We need a small air gripper for the take-out robots on injection presses. It goes to the machine builders who buy our end-of-arm parts and fit them to their own robots. It reaches in, takes a moulded part by its outside, centres it and lets go when the air goes off. Parts are round or square, 65 to 95 mm across and up to 0.2 kg, and come out as hot as 80 °C. They're fresh, so it mustn't mark them. A press runs one size for days, then a setter changes over. He should do that at the machine with hex keys and no measuring, and get the same setting back next time.

The robot accelerates at up to 2 g. There's one 6 x 4 mm hose at the wrist, at 6 bar normally and 8 at most. The usual bracket is 4.5 mm plate with a 12.5 mm hole for an M12 x 1 stem. Some customers bolt on from the side instead, with two M4 screws 16.5 mm apart. Keep it inside a 135 mm circle when open and under 150 mm tall with the hose fitting, open or closed, or it won't go between the mould halves. Keep it under 300 g. Open, it should clear the part by 1.5 mm on every side. I'd like three million grips with nothing more than fresh grease.

We'll sell about 500 a year. It's a middle-priced product: cost counts, but it has to look and feel like a proper machine part. We have our own turning, milling, sheet-metal and printing, and regular suppliers for castings, plastics, rubber, springs, grinding, heat treatment and coatings.

# The design

**What the grip has to do**

1. **Holding force.** At 2 g upward, the part pulls with 0.2 kg × 3 × 9.81 = 5.9 N. I assume a friction coefficient of 0.5 and a factor of two, so the pads need 24 N of normal force between them.

2. **Four jaws at 90°.** Three would centre a round part with fewer pieces, but they don't sit on the sides of a square one. Four do both, at 6 N a pad. All four move together, so a part that isn't quite true relies on the give in the pads.

**Covering 30 mm of part size**

3. **Swinging jaws.** Four parallel slides would each carry the pad force about 50 mm below their guide. That means four fitted guides, with their mass and cost. A jaw on a pin needs only a round bearing. The price is that the pads tilt and drop slightly as they close.

4. **Short swing, adjustable fingers.** To cover all sizes by air, each pad would travel 15 + 1.5 = 16.5 mm. With the pad 51 mm below its pivot and 36 mm outside it, that takes about 17°, and the pad would meet small parts badly tilted. I let air do 9°, about 8.5 mm at the pad, and set the size by hand. A 95 mm part is met after 2 to 3°. The finger's leg leans out 1° when open, which takes some of that tilt back.

5. **Teeth and a scale.** Finger and arm mesh with 1.5 mm teeth, so a setting can't slip and repeats exactly. Ten teeth along an arm sloping 8.5° move each pad in by 14.8 mm. There is a tick for each tooth. Two M4 screws clamp each finger. A slot covering all eleven positions with two holes would run into the jaw's hub, so the finger has three holes 9.5 mm apart. The first two serve positions 0 to 4, the last two 5 to 10.

**One hose, four jaws**

6. **Air closes, springs open.** One hose rules out a double-acting cylinder. Links from piston to jaws would add four links and eight joints. A cone pushing a roller on each jaw tail does the same work and centres the jaws.

7. **Cone and lever.** The half angle is 25°. A 4 mm stroke moves each roller out 2.2 mm and turns the jaw 9°.

8. **Bore 16 mm.** At 6 bar the piston gives 201 mm² × 0.6 = 121 N.
   - Less about 8 N of return spring, each roller takes 113 / (4 × sin 25°) = 67 N.
   - On a 10.6 mm lever that is 0.71 N m. The jaw spring and friction leave about 0.5 N m, an estimate to be tested.
   - At 53 mm that is about 9.5 N a pad. A 12 mm bore would leave under 5 N, below the 6 N needed.
   - At 8 bar the piston gives 161 N and a pad, with little friction, about 16 N, which is the load for jaws and fingers.

9. **Keeping a short piston straight.** The piston is only 6 mm long. The cone's nose therefore runs in a bore in the screwed spring seat, engaged over 3 mm when vented and 7 mm at full stroke. The seat's floor is also the lower stop.

10. **Return.** The central spring gives 6 N fitted and 13 N at full stroke. A cone can't pull, so each jaw has its own spring at the heel: 9 N × 7.5 mm = 0.068 N m, holding the roller on the cone.

**A cylinder with jaw slots in it**

11. **Body.** Cylinder, jaw pivots and stem are one piece of 6061-T6, 35 mm across and 50 mm high below the stem. The bore is hard anodised, so it needs no liner. The windows for the jaw tails are blind and leave 2 mm of wall. The slots open inward only from 20 mm depth, while the piston stays above 19 mm, so the seal never crosses an edge.

12. **Wear points.** Cone and rollers are hardened and ground. The rollers have a hollow R8 tread, just flatter than the cone's largest contact radius of 7.7 mm, so they bear in the middle and not on their edges. I estimate about 1,700 MPa of contact pressure at the start of the stroke at 8 bar, to be proved by a wear run. Each jaw has two bronze bushes on a hardened 3 mm dowel. About 114 N over 3 × 6 mm is 6 MPa.

13. **Jaws and fingers.** At 8 bar the slotted arm sees about 25 MPa and the finger about 18 MPa. Their fatigue strengths, about 160 and 95 MPa, leave a factor of five for notches, so bending settles neither alloy. The jaw is 7075-T6 because the roller pin is pressed into it. The finger is 6061-T6.

14. **Pads.** Silicone stands 80 °C parts and is soft, so it shouldn't mark them. Two crossed vees and small pyramid teeth locate the part. Four pegs snap into the finger, so a worn pad changes without tools.

**How each piece is made at 500 a year**

- Body: milled and turned from square bar, hard anodised. A die-casting tool wouldn't pay back, and the bore would still need machining.
- Piston and spring seat: turned, with broached key sockets.
- Cone: turned, case hardened, ground on flank and nose in one holding so they run true.
- Rollers: turned, through-hardened, ground with a formed wheel.
- Jaws: laser-cut blanks, milled from both sides, anodised.
- Fingers: sawn from stock angle, which is already near their L shape, then milled, engraved and anodised.
- Pads: pressed in a two-plate mould.
- Springs: coiled by a supplier.
- Bought: cup seal, dowels, needles for the rollers, bushes, M4 × 10 screws, M12 × 1 locknuts, M5 hose barb and its washer.

Air runs from the barb through the hollow stem to the piston's crown. There are no cables.

**Putting it together**

1. Screw piston and cone together to 1 N m with thread locker, then fit the seal.
2. Grease the bore and push the piston in from below. The bore below the cylinder is 17 mm and the free seal 16.5 mm, so it needs no fitting sleeve.
3. Add the return spring and screw in the seat with thread locker.
4. Press two bushes into each jaw, pin in its greased roller, and stick its spring in with grease.
5. Push each jaw into its slot and press in its dowel.
6. Snap pads into fingers, set all four to the same tick and tighten.
7. Fit locknuts, washer and barb, then test for leaks, return and centring.

To change the seal, unscrew the seat and push all four jaws shut by hand. The piston then comes out past the rollers.

**Check against the brief**

| Target | Verdict |
|---|---|
| 65 to 95 mm, round or square | Met: eleven settings span 29.7 mm, and 8.5 mm of air stroke a pad covers the rest |
| 0.2 kg at 2 g | About 19 N of friction against 5.9 N by calculation; to be tested |
| 1.5 mm clear when open | Met: 1.7 mm at a square 95 mm part, 1.9 mm at 65 mm; if tolerances take more than 0.2 mm, one tooth outward adds 1.5 mm |
| 135 mm circle | Met: 121 mm |
| 150 mm height | Met: 130 mm open, 136 mm closed |
| 300 g | Estimated at 260 g; to be weighed |
| M12 × 1 stem, 4.5 mm plate, side screws | Met: plate and two 4 mm nuts take 12.5 of 14 mm of thread; two 4.5 mm holes sit 16.5 mm apart |
| One 6 × 4 hose, 6 to 8 bar | Hose met; wear of cone and rollers at 8 bar to be tested |
| Hex keys, no measuring | Met: one 3 mm key, scale and teeth |
| No marks at 80 °C | To be tested |
| Three million grips | To be tested, pads and seal too: if either wears out sooner, its material or shape must change |
| Centres the part, lets go without air | To be tested; seal friction against the springs must be worked out first |
| Middle price | Not costed; to be done before release |
| Look and feel | To be judged on a first sample |

Still open:
- If the air fails, the jaws open and the part drops, perhaps still at 80 °C. The fitting instructions must therefore require guards that enclose the robot's whole path and stay shut while it runs. They aren't part of the gripper, so the machine builders must be asked whether they will provide them. If not, the release without air must change.

Trade-offs I accept:
- The joints are greased but unsealed.
- Nothing on the gripper senses the part; the robot must check.
- Past the fourth tooth, one screw per finger has to move to another hole.
- The pads drop 1 to 2 mm as they close on a 95 mm part.
- Only 1 mm of wall stands between the seat's thread and the slot floors. At 8 bar the thread holds 161 N, about 1 MPa of shear.

design.py (build123d, millimetres) builds the pieces and their assembly, and ends with product, the parts list, where each made piece names the folder of its shop programs.

FILE: design.py
"""Four-jaw angular gripper for parts of 65 to 95 mm. Air drives a cone between the jaws' tails and closes them; springs open them."""
from math import cos, radians, sin, sqrt, tan

from build123d import *


# Body. Depths run down from its top face, radii out from the bore.
BODY_TOP = 103.2  # above the fingertips
BODY_W, BODY_H, BODY_CHAMFER = 35, 50, 0.6
BODY_T = 20  # front to back, without the bosses
BOSS_W, BOSS_DEPTH, BOSS_CORNER_R = 17, 14.5, 2.5
BOSS_ROOT_R = 2.3  # the corner of the nearest bull-nose mill
MOUNT_D, MOUNT_PITCH, MOUNT_DEPTH = 4.5, 16.5, 5.5  # clearance for M4, ISO 273
WINDOW_D, WINDOW_DEPTH = 13, 22
SLOT_W, SLOT_CHAMFER = 8.15, 0.3
SLOT_FLOOR = 10  # radius of the floor of slots and windows
PORT_FROM, PORT_TO, PORT_R = 20, 43.8, 1.65  # for roller and pivot eye, the slots open into the wider room under the cylinder's lead-in
PIVOT_R, PIVOT_DEPTH = 13, 38.5
PIN_D = 3
PIN_PRESS_D, PIN_RUN_D = 2.98, 3.03  # for hardened m6 dowels to ISO 8734
PIN_END_R, PIN_MOUTH_D, DRILL_POINT = 0.6, 3.6, 118
BOSS_PIN_L = 16
BORE_D, ROOF_DEPTH, BORE_TO = 16, 9, 19  # at full stroke the whole piston is in the unbroken bore, the seal's heel 2.1 from its end
BORE_LEAD = 0.85  # an unbroken 30 degree cone, wider than the free seal, closes its lip
DOME_D, DOME_POINT = 12, 140  # a drill's point in the roof lets the air in over the piston
LEAD = 0.3  # lead-in of bores and shaft ends

# The body's stem and what it carries
FINE_PITCH = 1
STEM_D, STEM_H, STEM_PLAIN = 12, 15.5, 1.5  # M12 x 1, ISO 261
THREAD_CHAMFER = 0.7
AIRWAY_D = 2.5
M5, M5_PITCH, INLET_THREAD_L, INLET_DRILL_L = 5, 0.8, 7, 9  # M5 air port
NUT_AF, NUT_H, NUT_CHAMFER, NUT_TURN = 17, 4, 1.1, -10
NUT_HEIGHTS = (2.5, 11)
WASHER_D, WASHER_T = 7.8, 0.85
WASHER_FREE_T = 1  # before the barb squeezes it
BARB_AF, BARB_HEX_H, BARB_CHAMFER = 7, 2.7, 0.4
BARB_NECK_D, BARB_NECK_H, BARB_D, BARB_TIP_D, BARB_RIDGE_H = 4.2, 1.7, 5, 3.8, 2.9  # for 6 x 4 hose
BARB_THREAD_L = 6

# Piston, cone and their return
STROKE = 4
PISTON_D, PISTON_H, TOP_LAND = 15.9, 6, 0.9  # the long land under the seal bears side loads
GROOVE_D, GROOVE_W = 10, 3  # for a 16 x 10 pneumatic cup seal
SEAL_H, SEAL_HEEL, SEAL_LIP, SEAL_FLARE = 2.55, 1.1, 0.8, 0.25
PISTON_KEY_AF, PISTON_KEY_DEPTH, PISTON_KEY_DRILL_L = 4, 3, 4  # socket in the crown for a hexagon key to ISO 2936
PILOT_D, PILOT_L, HUB_PLAY, HUB_H = 8, 1.5, 0.03, 1.2  # the piston's hub centres the cone
M4, M4_PITCH = 4, 0.7
STUD_L, STUD_RELIEF_D, STUD_RELIEF_W = 6, 3.1, 1.1
CONE_D, CONE_ANGLE, CONE_L, CONE_THREAD_L = 15, 25, 19.5, 8.5
FLATS_AF, FLATS_H = 13, 2.5  # on the cone's collar, to hold it while the piston is tightened
GUIDE_D, GUIDE_PLAY = 7, 0.08
POCKET_D, CONE_POCKET_L, SEAT_POCKET_L = 5, 9, 4
SPRING_D, SPRING_WIRE, SPRING_COILS, SPRING_FREE = 4.5, 0.6, 14, 21  # 6 N fitted, 13 N at full stroke
SEAT_D, SEAT_THREAD_TO, SEAT_TAP_L = 18, 8.8, 11.5  # M18 x 1
SEAT_NECK_D, SEAT_H = 16, 18.5  # the neck stands between the jaws' eyes, comes out past them, and ends below the cone's flank at full stroke
SEAT_RELIEF_D, SEAT_RELIEF_W = 16.6, 1.5
FLANGE_D, FLANGE_H = 19.6, 1.2
FLANGE_RECESS_D, FLANGE_RECESS_H = 23, 1.8  # sinks the flange clear of the fingers at their narrowest setting
KEY_AF, KEY_PLAY, KEY_DEPTH, KEY_DRILL_L, VENT_D = 5, 0.05, 4, 5, 2  # for a hexagon key to ISO 2936

# Jaw, measured from its pivot: x outward, z up
SWING = 9  # at full stroke
JAW_T, ARM_W, ARM_T, ARM_SLOPE = 8, 10, 5.6, 8.5
ARM_X, ARM_Z = 19, -15.2  # the inner screw, on the teeth's pitch line
ARM_END_X, ARM_END_R, ARM_ROOT_R, ARM_CHAMFER = 35.6, 3, 6, 0.3
BACK_X, BACK_Z, BACK_R, TAIL_LEAN, TAIL_Z, TAIL_R = 8.3, 11.7, 9, 30, 21.6, 2
STEP_X, STEP_Z, STEP_ANGLE = 10.6, -7.3, 40  # where the jaw widens into its arm
HEEL_U, ARM_TEETH = -18.25, 24  # the arm's teeth run on to the heel
EYE_R = 1.5 * PIN_D  # round the pivot: 2 of wall behind the bushes, on the side that bears the grip
BELLY_X = -2.8  # the inner edge above the eye
HEEL_ANGLE = 15  # pushed shut by hand, the heel lands flat on the slot's floor
NOSE_R, NOSE_RISE, NOSE_FALL, TAIL_FALL, THROAT_R = 3.2, 10, 35, 45, 3.5
ROLLER_X, ROLLER_Z, ROLLER_D, ROLLER_W, ROLLER_EDGE = -5, 13.5, 7, 3, 0.2
TREAD_R = 8  # the hollow tread hugs the cone: 1260 MPa at 6 bar and 1400 at 8 bar in mid stroke
FORK_W, FORK_R, FORK_OFFSET = 3.2, 10, 6
ROLLER_PIN_L, ROLLER_PIN_GRIP = 7.8, 0.015  # a bearing needle, lightly pressed through both cheeks; the port's flanks shut it in
BUSH_D, BUSH_L, BUSH_GRIP = 5, 3, 0.02  # a bronze bush to ISO 2795, r7 in an H7 seat, is pressed into each side of the hub on a sizing mandrel
HEEL_SPRING_Z, HEEL_POCKET_D, HEEL_POCKET_X = -7.5, 4.4, 7  # a blind pocket in the middle of the heel
HEEL_SPRING_D, HEEL_SPRING_WIRE, HEEL_SPRING_COILS, HEEL_SPRING_FREE = 4, 0.55, 10, 14  # 9 N fitted: 0.068 N m keeps the jaw open at 5 g

# Finger. u runs outward along the teeth's pitch line from the inner screw, w square to it.
TOOTH_PITCH, TOOTH_LAND = 1.5, 0.2
TEETH_IN = 0  # where the fingers are clamped: 0 for a 95 mm part, 10 for a 65 mm part
UNMESH, SCREW_SLACK = 3, 1170  # degrees: the finger tipped out of the teeth, a screw slack
SCREW_LIFT = 35  # a screw that is taken out clears the arm and the jaw's tail
SCREW_PITCH, SCREW_HEAD_D, SCREW_HEAD_H, SCREW_HEAD_R, SCREW_KEY = 9.5, 7, 4, 0.7, 3
SCREW_L = 10
ARM_SLOT_W, ARM_SLOT_FROM, ARM_SLOT_TO = 4.3, -6, 11.5
SPOTFACE_W = 7.4  # lets the inner screw's head run to the slot's end
FINGER_FROM, FINGER_TO, FINGER_T, FINGER_END_R = -5.5, 27.3, 5.5, 3
LEG_W, LEG_T, LEG_L, LEG_LEAN, LEG_ROOT_R, TIP_R, SHOULDER_W = 20, 4.5, 45.3, 1, 3.5, 1.8, -9.5
SHOULDER_R = 0.76  # the blend from neck to shoulder takes the corner of the nearest bull-nose mill
TICKS, TICK_DEPTH, TICK_SHORT, TICK_LONG, INDEX_U, INDEX_L = 21, 0.15, 1.5, 2.2, 0.5, 2.6
PEG_ACROSS, PEG_ALONG, PEG_RECESS_D = 11, 13.5, 5.2
PEG_D, PEG_NECK_L, PEG_HEAD_D, PEG_TIP_D, PEG_HEAD_L = 3, 2, 4, 2.8, 2.2

# Pad
PAD_L, PAD_T, PAD_VEE_DEPTH, PAD_VEE_W = 26.5, 5, 1.8, 16.5
GRIP_ROWS, GRIP_PITCH, GRIP_W, GRIP_H, GRIP_SUNK = (17, 13), 1.5, 1.45, 0.85, 0.2

# Places worked out from the sizes
PIVOT_Z = BODY_TOP - PIVOT_DEPTH
SEAT_Z = BODY_TOP - BODY_H + FLANGE_RECESS_H - FLANGE_H
DOME_H = DOME_D / 2 / tan(radians(DOME_POINT / 2))
CROWN_Z = BODY_TOP - ROOF_DEPTH
CONE_Z = CROWN_Z - PISTON_H
HUB_D = PILOT_D - HUB_PLAY
NOSE_D = GUIDE_D - GUIDE_PLAY
STOP_H = CONE_Z - CONE_L - STROKE - SEAT_Z
SPRING_L = CONE_POCKET_L + STROKE + SEAT_POCKET_L
CONE_SLOPE = tan(radians(CONE_ANGLE))
APEX_DEPTH = CONE_Z - PIVOT_Z - ROLLER_Z + (PIVOT_R + ROLLER_X) / CONE_SLOPE - ROLLER_D / 2 / sin(radians(CONE_ANGLE))
CONE_FROM, CONE_TO = (APEX_DEPTH - d / 2 / CONE_SLOPE for d in (CONE_D, NOSE_D))
ROOT = TOOTH_PITCH / 4
CREST = ROOT - TOOTH_LAND / 2
FINGER_GAPS = [FINGER_FROM + k * TOOTH_PITCH for k in range(TICKS + 2)]
ARM_GAPS = [HEEL_U + k * TOOTH_PITCH for k in range(ARM_TEETH)]
SCALE = [(u, TICK_SHORT if k % 5 else TICK_LONG) for k, u in enumerate(FINGER_GAPS[1:-1])]
SETTING = SCREW_PITCH - ARM_SLOT_FROM  # inward, until the middle hole's screw meets the slot's end
FINGER_HOLES = [k * SCREW_PITCH for k in range(3)]
SET_IN = TEETH_IN * TOOTH_PITCH
SCREWED_HOLES = [u for u in FINGER_HOLES if ARM_SLOT_FROM <= u - SET_IN <= ARM_SLOT_TO]  # at every tooth, two of the three lie under the slot
TEETH_LEFT = (SCREWED_HOLES[0] - SET_IN - ARM_SLOT_FROM) // TOOTH_PITCH  # inward, with both screws in their holes
SCREW_OUT = 360 * SCREW_LIFT / M4_PITCH
FLOOR_GAP = PIVOT_R - SLOT_FLOOR
HEEL_SPRING_L = FLOOR_GAP + HEEL_POCKET_X
ARM = Pos(ARM_X, 0, ARM_Z) * Rot(0, ARM_SLOPE, 0)  # the arm's frame on the jaw
FINGER = ARM * Pos(-SET_IN, 0, 0)
LEG_ANGLE = ARM_SLOPE + LEG_LEAN
LEG = Pos(FINGER_TO, 0, 0) * Rot(0, -LEG_ANGLE, 0)  # the lower leg's outer face on the finger
PAD_SEAT = LEG * Pos(-LEG_T, 0, PAD_L / 2 - LEG_L) * Rot(0, -90, 0)

UP, DOWN = (Align.CENTER, Align.CENTER, Align.MIN), (Align.CENTER, Align.CENTER, Align.MAX)


def polar(length, angle):
    return Vector(length * cos(radians(angle)), length * sin(radians(angle)))


def side_view(frame, x, z):
    """A point of a tilted frame, as it lies in a sketch on Plane.XZ."""
    point = (frame * Pos(x, 0, z)).position
    return Vector(point.X, point.Z)


def meet(a, a_angle, b, b_angle):
    """Where two lines cross, each given by a point and an angle."""
    a, b, way, other = Vector(a), Vector(b), polar(1, a_angle), polar(1, b_angle)
    return a + way * ((b - a).cross(other).Z / way.cross(other).Z)


def outline(*corners):
    """A face from (point, radius) corners, listed anticlockwise."""
    with BuildSketch() as sketch:
        Polygon(*[point for point, _ in corners], align=None)
        for point, radius in corners:
            if radius:
                fillet(sketch.vertices().sort_by_distance(point)[0], radius)
    return sketch.sketch


def half_section(*points):
    """The half section of a turned piece, from (diameter, z) points."""
    with BuildSketch(Plane.XZ) as sketch:
        Polygon(*[(d / 2, z) for d, z in points], align=None)
    return sketch.sketch


def vee_grooves(plane, places, depth):
    """Sections of right-angled grooves, which reach so deep from their places."""
    with BuildSketch(plane) as sketch:
        with Locations(*places):
            RegularPolygon(depth, 4)
    return sketch.sketch


def engraved_line(length):
    """The groove of a pointed cutter, from the origin along +Z, for a face square to Y."""
    with BuildPart() as line:
        extrude(vee_grooves(Plane.XY, [(0, 0)], TICK_DEPTH), amount=length)
    return line.part


def hexagon(across_flats, height, edge):
    """A hexagon whose corners are turned off at both ends."""
    with BuildPart() as blank:
        with BuildSketch():
            RegularPolygon(across_flats / 2, 6, major_radius=False)
        extrude(amount=height)
        face_d, rim_d = 0.97 * across_flats, 1.16 * across_flats
        revolve(half_section((0, 0), (face_d, 0), (rim_d, edge), (rim_d, height - edge), (face_d, height), (0, height)), Axis.Z, mode=Mode.INTERSECT)
    return blank.part


def ring(outside, bore, height):
    with BuildPart() as part:
        with BuildSketch():
            Circle(outside / 2)
            Circle(bore / 2, mode=Mode.SUBTRACT)
        extrude(amount=height)
    return part.part


def key_socket(across_flats, depth, drilled):
    """The room of a broached hexagon socket and its pilot hole, from the origin along +Z."""
    with BuildPart() as socket:
        with BuildSketch():
            RegularPolygon((across_flats + KEY_PLAY) / 2, 6, major_radius=False)
        extrude(amount=depth)
        Cylinder(across_flats / 2, drilled, align=UP)
    return socket.part


def slot_outline():
    """A jaw's window and slot, which runs out below the body."""
    with BuildSketch() as sketch:
        with Locations((0, -WINDOW_DEPTH)):
            Circle(WINDOW_D / 2)
            Rectangle(SLOT_W, BODY_H - WINDOW_DEPTH + SLOT_W, align=(Align.CENTER, Align.MAX))
    return sketch.sketch


def make_body():
    """Origin: the middle of the top face."""
    sides = [Plane(polar(BODY_W / 2, a), x_dir=polar(1, a + 90), z_dir=polar(1, a)) for a in (0, 90, 180, 270)]
    with BuildPart() as body:
        Box(BODY_W, BODY_T, BODY_H, align=DOWN)
        chamfer(body.edges().group_by(Axis.Z)[-1], BODY_CHAMFER)
        with BuildSketch() as plan:
            Rectangle(BODY_W, BODY_T)
            chamfer(plan.vertices(), BODY_CHAMFER)
        extrude(amount=-BODY_H, mode=Mode.INTERSECT)

        # Stem
        Cylinder(STEM_D / 2, STEM_H, align=UP)
        chamfer(body.edges().sort_by(Axis.Z)[-1], THREAD_CHAMFER)

        # Boss for the front jaw, and its twin at the rear
        with BuildSketch(Plane.XZ) as boss:
            with Locations((0, -BOSS_DEPTH)):
                Rectangle(BOSS_W, BODY_H - BOSS_DEPTH, align=(Align.CENTER, Align.MAX))
            fillet(boss.vertices().group_by(Axis.Y)[-1], BOSS_CORNER_R)
        extrude(amount=BODY_W / 2, both=True)

        def round_boss(y):
            return [e for e in body.edges() if abs(abs(e.center().Y) - y) < 0.01 and abs(e.center().X) < BOSS_W / 2 + 0.01 and 0.01 - BODY_H < e.center().Z < 0.01 - BOSS_DEPTH]

        fillet(round_boss(BODY_T / 2), BOSS_ROOT_R)
        chamfer(round_boss(BODY_W / 2), BODY_CHAMFER)

        def round_slot(side):
            middles = [(e, side.to_local_coords(e @ 0.5)) for e in body.edges()]
            return [e for e, m in middles if abs(m.Z) < 0.01 and slot_outline().face().is_inside(m, 0.01)]

        # Window and jaw slot with a chamfered rim, and their opening under the cylinder, on each side
        for side in sides:
            extrude(side * slot_outline(), amount=SLOT_FLOOR - BODY_W / 2, mode=Mode.SUBTRACT)
            chamfer(round_slot(side), SLOT_CHAMFER)
            with BuildSketch(side):
                with Locations((0, -PORT_FROM)):
                    RectangleRounded(SLOT_W, PORT_TO - PORT_FROM, PORT_R, align=(Align.CENTER, Align.MAX))
            extrude(amount=-BODY_W / 2, mode=Mode.SUBTRACT)

        # Air port and airway
        tapped_to, drilled_to = STEM_H - INLET_THREAD_L, STEM_H - INLET_DRILL_L
        revolve(half_section(
            (0, STEM_H), (M5, STEM_H), (M5, tapped_to), (M5 - M5_PITCH, tapped_to), (M5 - M5_PITCH, drilled_to),
            (AIRWAY_D, drilled_to - LEAD), (AIRWAY_D, -ROOF_DEPTH), (0, -ROOF_DEPTH)), Axis.Z, mode=Mode.SUBTRACT)

        # Cylinder bore with its lead-in, and the spring seat's thread and recess
        core_d, thread_z, recess_z = SEAT_D - FINE_PITCH, SEAT_TAP_L - BODY_H, FLANGE_RECESS_H - BODY_H
        revolve(half_section(
            (0, DOME_H - ROOF_DEPTH), (DOME_D, -ROOF_DEPTH), (BORE_D, -ROOF_DEPTH), (BORE_D, -BORE_TO), (core_d, -BORE_TO - BORE_LEAD), (core_d, thread_z),
            (SEAT_D, thread_z), (SEAT_D, recess_z), (FLANGE_RECESS_D, recess_z), (FLANGE_RECESS_D, -BODY_H), (0, -BODY_H)), Axis.Z, mode=Mode.SUBTRACT)

        # Mounting holes and pivot holes
        with Locations(Plane.XZ):
            with Locations((-MOUNT_PITCH / 2, -MOUNT_DEPTH), (MOUNT_PITCH / 2, -MOUNT_DEPTH)):
                Hole(MOUNT_D / 2)
        for side, thickness in zip(sides, (BOSS_W, BODY_T) * 2):
            with Locations(side.offset((thickness - BODY_W) / 2 + LEAD)):
                with Locations((-PIVOT_R, -PIVOT_DEPTH), (PIVOT_R, -PIVOT_DEPTH)):
                    CounterSinkHole(PIN_PRESS_D / 2, PIN_MOUTH_D / 2 + LEAD * tan(radians(DRILL_POINT / 2)), thickness / 2, DRILL_POINT)
    return body.part


def make_piston():
    """Origin: the middle of the crown."""
    with BuildPart() as piston:
        Cylinder(PISTON_D / 2, PISTON_H, align=DOWN)
        chamfer(piston.edges().filter_by(GeomType.CIRCLE), LEAD)
        Cylinder(HUB_D / 2, PISTON_H + HUB_H, align=DOWN)
        chamfer(piston.edges().sort_by(Axis.Z)[0], LEAD)
        with Locations((0, 0, -PISTON_H - HUB_H)):
            Cylinder(STUD_RELIEF_D / 2, STUD_RELIEF_W, align=DOWN)
            with Locations((0, 0, -STUD_RELIEF_W)):
                Cylinder(M4 / 2, STUD_L - STUD_RELIEF_W, align=DOWN)
        chamfer(piston.edges().sort_by(Axis.Z)[0], THREAD_CHAMFER * M4_PITCH)
        with Locations((0, 0, -TOP_LAND - GROOVE_W)):
            add(ring(BORE_D, GROOVE_D, GROOVE_W), mode=Mode.SUBTRACT)
        add(key_socket(PISTON_KEY_AF, PISTON_KEY_DEPTH, PISTON_KEY_DRILL_L), rotation=(180, 0, 0), mode=Mode.SUBTRACT)
    return piston.part


def make_cone():
    """Origin: the middle of the face that bears on the piston."""
    with BuildPart() as cone:
        revolve(half_section(
            (0, 0), (CONE_D, 0), (CONE_D, -CONE_FROM), (NOSE_D, -CONE_TO), (NOSE_D, LEAD - CONE_L), (NOSE_D - 2 * LEAD, -CONE_L), (0, -CONE_L)), Axis.Z)
        Hole((M4 - M4_PITCH) / 2)
        CounterBoreHole(M4 / 2, PILOT_D / 2, PILOT_L, CONE_THREAD_L)
        with Locations((0, 0, -CONE_L)):
            Cylinder(POCKET_D / 2, CONE_POCKET_L, align=UP, mode=Mode.SUBTRACT)
        with PolarLocations(FLATS_AF / 2, 2):
            Box(CONE_D, CONE_D, FLATS_H, align=(Align.MIN, Align.CENTER, Align.MAX), mode=Mode.SUBTRACT)
    return cone.part


def make_spring_seat():
    """Origin: the middle of the flange's outer face."""
    relief_to = FLANGE_H + SEAT_RELIEF_W
    with BuildPart() as seat:
        revolve(half_section(
            (0, 0), (FLANGE_D - 2 * LEAD, 0), (FLANGE_D, LEAD), (FLANGE_D, FLANGE_H), (SEAT_RELIEF_D, FLANGE_H), (SEAT_RELIEF_D, relief_to),
            (SEAT_D, relief_to), (SEAT_D, SEAT_THREAD_TO - THREAD_CHAMFER), (SEAT_D - 2 * THREAD_CHAMFER, SEAT_THREAD_TO),
            (SEAT_NECK_D, SEAT_THREAD_TO), (SEAT_NECK_D, SEAT_H - LEAD), (SEAT_NECK_D - 2 * LEAD, SEAT_H), (0, SEAT_H)), Axis.Z)
        with Locations((0, 0, SEAT_H)):
            CounterSinkHole(GUIDE_D / 2, GUIDE_D / 2 + LEAD, SEAT_H - STOP_H, 90)
            Hole(POCKET_D / 2, SEAT_H - STOP_H + SEAT_POCKET_L)
            Hole(VENT_D / 2)
        add(key_socket(KEY_AF, KEY_DEPTH, KEY_DRILL_L), mode=Mode.SUBTRACT)
    return seat.part


def make_piston_spring():
    return ring(SPRING_D, SPRING_D - 2 * SPRING_WIRE, SPRING_L)


def jaw_outline():
    roller, back = Vector(ROLLER_X, ROLLER_Z), Vector(BACK_X, BACK_Z)
    crests, arm_top = side_view(ARM, 0, -CREST), side_view(ARM, 0, ARM_T)
    nose_top, nose_under = roller + polar(NOSE_R, 90 + NOSE_RISE), roller + polar(NOSE_R, 270 - NOSE_FALL)
    belly, heel, tail = (BELLY_X, 0), polar(FLOOR_GAP, 180 + HEEL_ANGLE), meet(back, 90 + TAIL_LEAN, (0, TAIL_Z), 0)
    lever = outline(
        (meet(heel, 90 + HEEL_ANGLE, crests, -ARM_SLOPE), 0),
        (meet(crests, -ARM_SLOPE, (ARM_END_X, 0), 90), 0),
        (meet(arm_top, -ARM_SLOPE, (ARM_END_X, 0), 90), ARM_END_R),
        (meet(arm_top, -ARM_SLOPE, back, 90), ARM_ROOT_R),
        (back, BACK_R),
        (tail, TAIL_R),
        (meet(tail, TAIL_FALL, nose_top, NOSE_RISE), THROAT_R),
        (meet(nose_top, NOSE_RISE, nose_under, -NOSE_FALL), NOSE_R),
        (meet(nose_under, -NOSE_FALL, belly, 90), THROAT_R),
        (meet(belly, 90, heel, 90 + HEEL_ANGLE), 0))
    with BuildSketch() as sketch:
        add(lever)
        Circle(EYE_R)
        fillet([v for v in sketch.vertices() if abs(Vector(v).length - EYE_R) < 0.01], THROAT_R)
    return sketch.sketch


def flank_edges(part):
    """The edges round both sides of a jaw, but for those along its teeth."""
    return [e for face in part.faces().filter_by(Axis.Y) for e in face.edges() if (ARM.inverse() * Pos(e.center())).position.Z > 0]


def make_jaw():
    """Origin: the pivot."""
    with BuildPart() as hub:
        extrude(Plane.XZ * jaw_outline(), amount=JAW_T / 2, both=True)
        chamfer(flank_edges(hub.part), ARM_CHAMFER)
    with BuildPart() as jaw:
        extrude(Plane.XZ * jaw_outline(), amount=ARM_W / 2, both=True)
        chamfer(flank_edges(jaw.part), ARM_CHAMFER)

        # Hub and tail are thinner, to run in the slot; their chamfer leads them in
        with BuildSketch(Plane.XZ):
            with Locations((STEP_X, STEP_Z)):
                Rectangle(2 * BODY_H, BODY_H, rotation=STEP_ANGLE, align=(Align.CENTER, Align.MIN))
        extrude(amount=ARM_W, both=True, mode=Mode.SUBTRACT)
        add(hub.part)

        # Teeth, screw slot and index lines of the arm
        extrude(vee_grooves(Plane(ARM * Plane.XZ.location), [(u, -CREST) for u in ARM_GAPS], CREST + ROOT), amount=ARM_W, both=True, mode=Mode.SUBTRACT)
        for level, width in ((-ROOT, ARM_SLOT_W), (ARM_T, SPOTFACE_W)):
            with BuildSketch(Plane(ARM).offset(level)):
                with Locations(((ARM_SLOT_FROM + ARM_SLOT_TO) / 2, 0)):
                    SlotCenterToCenter(ARM_SLOT_TO - ARM_SLOT_FROM, width)
            extrude(amount=ARM_T + SCREW_HEAD_H - level, mode=Mode.SUBTRACT)
        with Locations(ARM * Pos(INDEX_U, -ARM_W / 2), ARM * Pos(INDEX_U, ARM_W / 2)):
            add(engraved_line(INDEX_L), mode=Mode.SUBTRACT)

        # Fork for the roller and pocket for the spring
        with BuildSketch(Plane.XZ):
            with Locations((ROLLER_X - FORK_OFFSET, ROLLER_Z)):
                Circle(FORK_R)
        extrude(amount=FORK_W / 2, both=True, mode=Mode.SUBTRACT)
        with BuildSketch(Plane.YZ.offset(HEEL_POCKET_X)):
            with Locations((0, HEEL_SPRING_Z)):
                Circle(HEEL_POCKET_D / 2)
        extrude(amount=-HEEL_SPRING_L, mode=Mode.SUBTRACT)

        # Seats of the pivot bushes and the roller pin
        near, far = Plane.XZ.offset(JAW_T / 2), Plane.ZX.offset(JAW_T / 2)
        for mouths, d in (((near, far), BUSH_D), ((near * Pos(ROLLER_X, ROLLER_Z),), PIN_D - ROLLER_PIN_GRIP)):
            with Locations(*mouths):
                CounterSinkHole(d / 2, d / 2 + LEAD, JAW_T, DRILL_POINT)
    return jaw.part


def make_pivot_bush():
    with BuildPart() as bush:
        Cylinder((BUSH_D + BUSH_GRIP) / 2, BUSH_L)
        Hole(PIN_RUN_D / 2)
        chamfer(bush.edges().filter_by(GeomType.CIRCLE), LEAD / 2)
    return bush.part


def tread_radius(z):
    """The roller's radius, so far from its waist."""
    return ROLLER_D / 2 + TREAD_R - sqrt(TREAD_R ** 2 - z ** 2)


def make_roller():
    with BuildPart() as roller:
        Cylinder(ROLLER_D / 2 + ROLLER_EDGE, ROLLER_W)
        Torus(ROLLER_D / 2 + TREAD_R, TREAD_R, mode=Mode.SUBTRACT)
        Hole(PIN_RUN_D / 2)
        chamfer([e for face in roller.faces().filter_by(Axis.Z) for e in face.edges()], ROLLER_EDGE)
    return roller.part


def make_jaw_spring():
    return ring(HEEL_SPRING_D, HEEL_SPRING_D - 2 * HEEL_SPRING_WIRE, HEEL_SPRING_L)


def finger_outline():
    upright = 90 + LEG_ANGLE
    inner, outer, end = side_view(LEG, -LEG_T, -LEG_L), side_view(LEG, 0, -LEG_L), (FINGER_FROM, -ROOT)
    return outline(
        (meet(outer, upright, (0, CREST), 0), 0),
        (meet(end, upright, (0, CREST), 0), 0),
        (meet(end, upright, (0, -FINGER_T), 0), FINGER_END_R),
        (meet(inner, upright, (0, -FINGER_T), 0), LEG_ROOT_R),
        (inner, 0),
        (outer, TIP_R))


def make_finger():
    """Origin: the inner screw hole, on the teeth's pitch line."""
    with BuildPart() as finger:
        extrude(Plane.XZ * finger_outline(), amount=LEG_W / 2, both=True)
        with BuildSketch(Plane.YZ):
            with Locations((-LEG_W / 2, SHOULDER_W), (LEG_W / 2, SHOULDER_W)):
                RectangleRounded(LEG_W - ARM_W, LEG_W, SHOULDER_R, align=(Align.CENTER, Align.MIN))
        extrude(amount=LEG_L, both=True, mode=Mode.SUBTRACT)
        extrude(vee_grooves(Plane.XZ, [(u, CREST) for u in FINGER_GAPS], CREST + ROOT), amount=ARM_W, both=True, mode=Mode.SUBTRACT)
        with Locations(*[(u, 0) for u in FINGER_HOLES]):
            Hole(M4 / 2, -SHOULDER_W)
        with Locations(PAD_SEAT * Rot(180, 0, 0) * Pos(0, 0, LEG_T)):
            with GridLocations(PEG_ALONG, PEG_ACROSS, 2, 2):
                CounterBoreHole(PEG_D / 2, PEG_RECESS_D / 2, LEG_T - PEG_NECK_L, LEG_T)

        # The setting scale on both sides: a tick for each tooth
        add([Pos(u, y) * Rot(180, 0, 0) * engraved_line(length) for u, length in SCALE for y in (-ARM_W / 2, ARM_W / 2)], mode=Mode.SUBTRACT)
    return finger.part


def pad_face(x, y):
    """The pad's thickness under its teeth."""
    return PAD_T - PAD_VEE_DEPTH * max(0, 1 - 2 * min(abs(x), abs(y)) / PAD_VEE_W)


def make_pad():
    """Origin: the middle of the back."""
    tip = -PEG_NECK_L - PEG_HEAD_L
    with BuildPart() as peg:
        revolve(half_section((0, 0), (PEG_D, 0), (PEG_D, -PEG_NECK_L), (PEG_HEAD_D, -PEG_NECK_L), (PEG_HEAD_D, -PEG_NECK_L - LEAD), (PEG_TIP_D, tip), (0, tip)), Axis.Z)
    with BuildPart() as tooth:
        with BuildSketch() as foot:
            Rectangle(GRIP_W, GRIP_W)
        loft([foot.face(), Vertex(0, 0, GRIP_H)])
    with BuildPart() as pad:
        Box(PAD_L, LEG_W, PAD_T, align=UP)

        # Two crossed vees centre the part; pyramid teeth cover the whole face
        for plane in (Plane.XZ, Plane.YZ):
            with BuildSketch(plane):
                Polygon((-PAD_VEE_W / 2, PAD_T), (0, PAD_T - PAD_VEE_DEPTH), (PAD_VEE_W / 2, PAD_T), align=None)
            extrude(amount=PAD_L, both=True, mode=Mode.SUBTRACT)
        grid = [place.position for place in GridLocations(GRIP_PITCH, GRIP_PITCH, *GRIP_ROWS)]
        with Locations(*[(x, y, pad_face(x, y) - GRIP_SUNK) for x, y, _ in grid]):
            add(tooth.part)
        with GridLocations(PEG_ALONG, PEG_ACROSS, 2, 2):
            add(peg.part)
    return pad.part


def make_locknut():
    with BuildPart() as nut:
        add(hexagon(NUT_AF, NUT_H, NUT_CHAMFER))
        Hole(STEM_D / 2)
    return nut.part


def make_barb():
    """Origin: the face that bears on the sealing washer."""
    with BuildPart() as barb:
        add(hexagon(BARB_AF, BARB_HEX_H, BARB_CHAMFER))
        Cylinder(M5 / 2, BARB_THREAD_L, align=DOWN)
        chamfer(barb.edges().sort_by(Axis.Z)[0], THREAD_CHAMFER * M5_PITCH)
        Cylinder(BARB_NECK_D / 2, BARB_HEX_H + BARB_NECK_H, align=UP)
        with Locations(*[(0, 0, BARB_HEX_H + BARB_NECK_H + k * BARB_RIDGE_H) for k in range(2)]):
            Cone(BARB_D / 2, BARB_TIP_D / 2, BARB_RIDGE_H, align=UP)
        Hole(AIRWAY_D / 2)
    return barb.part


def make_sealing_washer():
    return ring(WASHER_D, M5, WASHER_FREE_T)


def make_cup_seal():
    """Origin: the heel. The lips are drawn free, so they press on groove and bore."""
    inner, outer, middle = GROOVE_D - 2 * SEAL_FLARE, BORE_D + 2 * SEAL_FLARE, (GROOVE_D + BORE_D) / 2
    with BuildPart() as seal:
        revolve(half_section(
            (GROOVE_D, 0), (BORE_D - 2 * SEAL_FLARE, 0), (outer, SEAL_H), (outer - 2 * SEAL_LIP, SEAL_H), (middle + SEAL_LIP, SEAL_HEEL),
            (middle - SEAL_LIP, SEAL_HEEL), (inner + 2 * SEAL_LIP, SEAL_H), (inner, SEAL_H)), Axis.Z)
    return seal.part


def make_pin(length, end_radius=PIN_END_R):
    with BuildPart() as pin:
        Cylinder(PIN_D / 2, length, align=UP)
        fillet(pin.edges().filter_by(GeomType.CIRCLE), end_radius)
    return pin.part


def make_screw():
    with BuildPart() as screw:
        Cylinder(SCREW_HEAD_D / 2, SCREW_HEAD_H, align=UP)
        Cylinder(M4 / 2, SCREW_L, align=DOWN)
        chamfer(screw.edges().sort_by(Axis.Z)[0], M4 / 10)
        fillet(screw.edges().sort_by(Axis.Z)[-1], SCREW_HEAD_R)
        with BuildSketch(Plane.XY.offset(SCREW_HEAD_H)):
            RegularPolygon(SCREW_KEY / 2, 6, major_radius=False)
        extrude(amount=-0.55 * M4, mode=Mode.SUBTRACT)
    return screw.part


if __name__ == "__main__":
    SIDES = ("right", "rear", "left", "front")
    pivots = [Rot(0, 0, 90 * k) * Pos(PIVOT_R, 0, PIVOT_Z) for k in range(len(SIDES))]
    ACROSS = Rot(90, 0, 0)
    ROLLER = Pos(ROLLER_X, 0, ROLLER_Z) * ACROSS
    COIL = Pos(-FLOOR_GAP, 0, HEEL_SPRING_Z) * Rot(0, 90, 0)
    STEM_TOP = BODY_TOP + STEM_H
    SPRING_Z = SEAT_Z + STOP_H - SEAT_POCKET_L
    jaw, finger, pad, roller, jaw_spring, bush = make_jaw(), make_finger(), make_pad(), make_roller(), make_jaw_spring(), make_pivot_bush()
    locknut, screw, long_pin, short_pin, roller_pin = make_locknut(), make_screw(), make_pin(BODY_T), make_pin(BOSS_PIN_L), make_pin(ROLLER_PIN_L, LEAD)

    # Pins and bushes are pressed flush with the face that they enter, which stops a flat ram
    assembly = Compound(children=[
        Pos(0, 0, BODY_TOP) * make_body(),  # Body-1
        *[Pos(0, 0, BODY_TOP + h) * Rot(0, 0, NUT_TURN) * locknut for h in NUT_HEIGHTS],  # Locknut
        Pos(0, 0, STEM_TOP) * make_sealing_washer(),  # Sealing washer-1
        Pos(0, 0, STEM_TOP + WASHER_T) * make_barb(),  # Hose barb-1
        Pos(0, 0, CROWN_Z) * make_piston(),  # Piston-1
        Pos(0, 0, CROWN_Z - TOP_LAND - GROOVE_W) * make_cup_seal(),  # Cup seal-1
        Pos(0, 0, CONE_Z) * make_cone(),  # Cone-1
        Pos(0, 0, SPRING_Z) * make_piston_spring(),  # Piston spring-1
        Pos(0, 0, SEAT_Z) * make_spring_seat(),  # Spring seat-1
        *[at * jaw for at in pivots],  # Jaw
        *[at * ACROSS * Pos(0, 0, hand * (JAW_T - BUSH_L) / 2) * bush for at in pivots for hand in (1, -1)],  # Pivot bush
        *[at * ACROSS * Pos(0, 0, -BODY_T / 2) * long_pin for at in pivots[0::2]],  # Long pivot pin
        *[at * ACROSS * Pos(0, 0, BOSS_W / 2 - BOSS_PIN_L) * short_pin for at in pivots[1::2]],  # Short pivot pin
        *[at * COIL * jaw_spring for at in pivots],  # Jaw spring
        *[at * ROLLER * roller for at in pivots],  # Roller
        *[at * ROLLER * Pos(0, 0, JAW_T / 2 - ROLLER_PIN_L) * roller_pin for at in pivots],  # Roller pin
        *[at * FINGER * finger for at in pivots],  # Finger
        *[at * FINGER * PAD_SEAT * pad for at in pivots],  # Pad
        *[at * FINGER * Pos(u, 0, ARM_T) * screw for at in pivots for u in SCREWED_HOLES],  # Cap screw
    ])

    def point(frame, *xyz):
        return list((frame * Pos(*xyz)).position)

    def way(frame, *xyz):
        return list((frame * Pos(*xyz)).position - frame.position)

    def thread(male, d, pitch, start, end, x=0):
        return {"male": male, "d": d, "pitch": pitch, "from": [x, 0, start], "to": [x, 0, end]}

    def dowel(length):
        return {"bought": f"hardened dowel pin {PIN_D} x {length}, m6, ISO 8734", "material": "hardened steel", "finish": "steel"}

    def put(copy, source, travel):
        return {"put": [copy], "from": source, "travel": travel}

    def slackened(share):
        moves = {"inner screw": SCREW_SLACK, "outer screw": SCREW_SLACK, "finger setting.turn": UNMESH}
        return {f"{side} {joint}": share * value for side in SIDES for joint, value in moves.items()}

    ABOVE, BELOW = [0, 0, 1], [0, 0, -1]
    bodies = {"frame": ["Body-1"], "piston": ["Piston-1", "Cup seal-1", "Cone-1"]}
    joints = [{"name": "piston", "type": "slide", "on": "frame", "moves": "piston", "at": [0, 0, CROWN_Z], "axis": BELOW, "range": [0, STROKE]}]
    stops = [{"joint": "piston", "at": 0, "between": ["Piston-1", "Body-1"]}, {"joint": "piston", "at": STROKE, "between": ["Cone-1", "Spring seat-1"]}]
    springs = [{"copy": "Piston spring-1", "from": ["frame", [0, 0, SPRING_Z]], "to": ["piston", [0, 0, SPRING_Z + SPRING_L]]}]
    joins, followers, couples, fit_jaws, fit_fingers = [], [], [], [], []
    for n, (side, at) in enumerate(zip(SIDES, pivots), 1):
        lever, wheel, tip, inner, outer, setting = (f"{side} {name}" for name in ("jaw", "roller", "finger", "inner screw", "outer screw", "finger setting"))
        pivot_pin = f"{'Long' if n % 2 else 'Short'} pivot pin-{(n + 1) // 2}"
        screws = [f"Cap screw-{2 * n - 1}", f"Cap screw-{2 * n}"]
        bushes = [f"Pivot bush-{2 * n - 1}", f"Pivot bush-{2 * n}"]
        bodies.update({lever: [f"Jaw-{n}", *bushes, f"Roller pin-{n}"], wheel: [f"Roller-{n}"], tip: [f"Finger-{n}", f"Pad-{n}"], inner: screws[:1], outer: screws[1:]})
        joins += [[pivot_pin, "Body-1", "press"], *[[copy, f"Jaw-{n}", "press"] for copy in bushes], [f"Roller pin-{n}", f"Jaw-{n}", "press"], [f"Pad-{n}", f"Finger-{n}", "snap"]]

        # The jaw's spring keeps its roller on the cone, which turns it by SWING. With all four pushed on to their heels, the piston comes out past the rollers.
        joints += [
            {"name": lever, "type": "hinge", "on": "frame", "moves": lever, "at": point(at, 0, 0, 0), "axis": way(at, 0, 1, 0), "range": [0, HEEL_ANGLE]},
            {"name": wheel, "type": "hinge", "on": lever, "moves": wheel, "at": point(at * ROLLER, 0, 0, 0), "axis": way(at, 0, 1, 0)}]
        stops.append({"joint": lever, "at": HEEL_ANGLE, "between": [f"Jaw-{n}", "Body-1"]})
        followers.append({"joint": lever, "between": [f"Roller-{n}", "Cone-1"], "toward": -1})
        couples.append({"follows": wheel, "drive": "piston", "between": [f"Roller-{n}", "Cone-1"], "friction": True})
        springs.append({"copy": f"Jaw spring-{n}", "from": ["frame", point(at * COIL, 0, 0, 0)], "to": [lever, point(at * COIL, 0, 0, HEEL_SPRING_L)]})

        # The finger has no hinge pin: it hangs loose on its slack screws, tips out of the teeth and slides along the arm.
        # The middle hole's screw stays in all the way. Past the fourth tooth the other is taken right out, and then goes into the hole at the far end.
        loosened = {name: SCREW_SLACK if u == FINGER_HOLES[1] else SCREW_OUT for name, u in zip((inner, outer), SCREWED_HOLES)}
        joints.append({
            "name": setting, "type": "turn-slide", "on": lever, "moves": tip, "at": point(at * FINGER, HEEL_U, 0, 0),
            "axis": way(at * ARM, -1, 0, 0), "about": way(at, 0, 1, 0), "range": {"slide": [-TOOTH_PITCH - SET_IN, SETTING - SET_IN], "turn": [0, UNMESH]},
            "after": {**loosened, f"{setting}.turn": UNMESH}, "holds_by": [f"Finger-{n}", f"Jaw-{n}"]})
        joints += [
            {"name": name, "type": "screw", "on": tip, "moves": name, "at": point(at * FINGER, u, 0, 0), "axis": way(at * ARM, 0, 0, 1),
             "pitch": M4_PITCH, "range": [0, SCREW_OUT], "comes_out": True} for name, u in zip((inner, outer), SCREWED_HOLES)]

        # Roller, pins and cone are greased. The spring sticks in its pocket, and is squeezed along its own axis as the jaw goes in.
        inward, sideways = way(at, -1, 0, 0), way(at, 0, -1, 0)
        fit_jaws += [
            {"group": lever, "steps": [
                {"put": [f"Jaw-{n}"]}, put(bushes[1], way(at, 0, 1, 0), 12), put(bushes[0], sideways, 12),
                put(f"Roller-{n}", inward, 12), put(f"Roller pin-{n}", sideways, 12), put(f"Jaw spring-{n}", inward, 15)]},
            put("@" + lever, way(at, 1, 0, 0), 25), put(pivot_pin, sideways, 30)]
        fit_fingers += [
            {"group": tip, "steps": [{"put": [f"Finger-{n}"]}, put(f"Pad-{n}", way(at * FINGER * PAD_SEAT, 0, 0, 1), 10)]},
            put("@" + tip, way(at * ARM, 0, 0, -1), 15), {"put": screws, "from": way(at * ARM, 0, 0, 1), "travel": 16}]

    ANODISED = "#a29b96 anodised aluminium"
    product = {
        "name": "Four-jaw pneumatic angular gripper, 65 to 95 mm",
        "yearly": 500,
        "pieces": {
            "Body": {"folder": "body", "material": "aluminium 6061-T6", "finish": ANODISED, "threads": [
                thread(True, STEM_D, FINE_PITCH, STEM_H, STEM_PLAIN), thread(False, M5, M5_PITCH, STEM_H, STEM_H - INLET_THREAD_L),
                thread(False, SEAT_D, FINE_PITCH, FLANGE_RECESS_H - BODY_H, SEAT_TAP_L - BODY_H)]},
            "Piston": {"folder": "piston", "material": "brass C360", "finish": "brass", "threads": [
                thread(True, M4, M4_PITCH, -PISTON_H - HUB_H - STUD_RELIEF_W, -PISTON_H - HUB_H - STUD_L)]},
            "Cone": {"folder": "cone", "material": "case-hardening steel 16MnCr5", "finish": "steel", "threads": [
                thread(False, M4, M4_PITCH, -PILOT_L, -CONE_THREAD_L)]},
            "Spring seat": {"folder": "spring_seat", "material": "aluminium 6061-T6", "finish": ANODISED, "threads": [
                thread(True, SEAT_D, FINE_PITCH, FLANGE_H + SEAT_RELIEF_W, SEAT_THREAD_TO)]},
            "Piston spring": {"folder": "piston_spring", "material": "spring steel", "finish": "steel"},
            "Jaw": {"folder": "jaw", "material": "aluminium 7075-T6", "finish": ANODISED},
            "Jaw spring": {"folder": "jaw_spring", "material": "spring steel", "finish": "steel"},
            "Roller": {"folder": "roller", "material": "bearing steel 100Cr6", "finish": "steel"},
            "Finger": {"folder": "finger", "material": "aluminium 6061-T6", "finish": ANODISED, "threads": [
                thread(False, M4, M4_PITCH, CREST, -FINGER_T, u) for u in FINGER_HOLES]},
            "Pad": {"folder": "pad", "material": "silicone", "finish": "#1230c0 rubber"},
            "Locknut": {"bought": "thin locknut M12x1, 17 across flats, 4 thick, nickel-plated", "material": "steel", "finish": "nickel", "threads": [
                thread(False, STEM_D, FINE_PITCH, 0, NUT_H)]},
            "Hose barb": {"bought": "hose barb M5 for 6 x 4 hose, nickel-plated brass", "material": "brass", "finish": "nickel", "threads": [
                thread(True, M5, M5_PITCH, 0, -BARB_THREAD_L)]},
            "Sealing washer": {"bought": "flat sealing washer M5, NBR", "material": "rubber NBR", "finish": "#c8452d rubber"},
            "Cup seal": {"bought": f"pneumatic piston U-cup lip seal {BORE_D} x {GROOVE_D} x {SEAL_H}, NBR", "material": "rubber NBR", "finish": "black rubber"},
            "Pivot bush": {"bought": f"oil-filled bronze plain bush {PIN_D} x {BUSH_D} x {BUSH_L}, ISO 2795", "material": "sintered bronze", "finish": "bronze"},
            "Long pivot pin": dowel(BODY_T),
            "Short pivot pin": dowel(BOSS_PIN_L),
            "Roller pin": {"bought": f"hardened needle roller pin {PIN_D} x {ROLLER_PIN_L}, grade G2 (0 to 0.002 under size)", "material": "hardened steel", "finish": "steel"},
            "Cap screw": {"bought": f"ISO4762 M{M4}x{SCREW_L}", "finish": "stainless steel"},
        },
        "bodies": bodies,
        "joins": joins,
        "joints": joints,
        "followers": followers,
        "couples": couples,
        "springs": springs,
        "stops": stops,
        # The only supply is air, through barb and stem to the piston's crown: 121 N at 6 bar, 161 N at 8 bar. Valve, hose and part check are the robot's.
        "drives": [{"joint": "piston", "by": ["Body-1", "Piston-1"], "rated": 121, "peak": 161, "speed": 40}],
        "tools": [{"on": "Body-1", "at": [0, 0, PAD_L / 2], "payload_kg": 0.2}],
        "order": [
            {"put": ["Body-1"]},
            # The cone is held by its flats and the piston is driven by its socket, to 1 N m, before the seal goes on
            {"group": "piston", "steps": [{"put": ["Cone-1"]}, put("Piston-1", ABOVE, 12), put("Cup seal-1", ABOVE, 8)]},
            # Held by the cone's nose, the greased seal passes thread and ports untouched and first meets the lead-in
            put("@piston", BELOW, 45), put("Piston spring-1", BELOW, 30), put("Spring seat-1", BELOW, 30),
            *fit_jaws, *fit_fingers,
            put("Locknut-1", ABOVE, 20), put("Locknut-2", ABOVE, 12), put("Sealing washer-1", ABOVE, 8), put("Hose barb-1", ABOVE, 10),
        ],
        "show": [
            {"move": {"piston": STROKE}, "seconds": 1.2},
            {"move": {"piston": 0}, "seconds": 1},
            {"move": slackened(1), "seconds": 0.5},
            {"move": {f"{side} finger setting.slide": TEETH_LEFT * TOOTH_PITCH for side in SIDES}, "seconds": 0.8},
            {"move": slackened(0), "seconds": 0.5},
            {"move": {"piston": STROKE}, "seconds": 1.2},
            {"move": {"piston": 0}, "seconds": 1},
        ],
        "stands": False,
        "mounted": ["Locknut-1", "Locknut-2"],  # they tighten on the robot's bracket between them, which is left out
        "part_of": "take-out robot of an injection press",
        "spec": {
            "size": [120, 120, 130],
            "grams": 260,
            "mates": [["Body-1", "M12x1"]],
            "flows": [{"of": "air", "bar": 8, "in": [0, 0, STEM_TOP + 10], "out": [0, 0, CROWN_Z], "bore": 2}],
            "work": [{"drive": "piston", "by": "fluid", "out": "right jaw", "travel": SWING, "newtons": 500 * len(SIDES), "rated": 121}],
            "loads": [{"in": "Body-1", "bar": 8}, *[{"on": f"Finger-{n}", "newtons": 16, "way": way(at, 1, 0, 0), "at": point(at * FINGER * PAD_SEAT, 0, 0, 0)} for n, at in enumerate(pivots, 1)]],
        },
    }
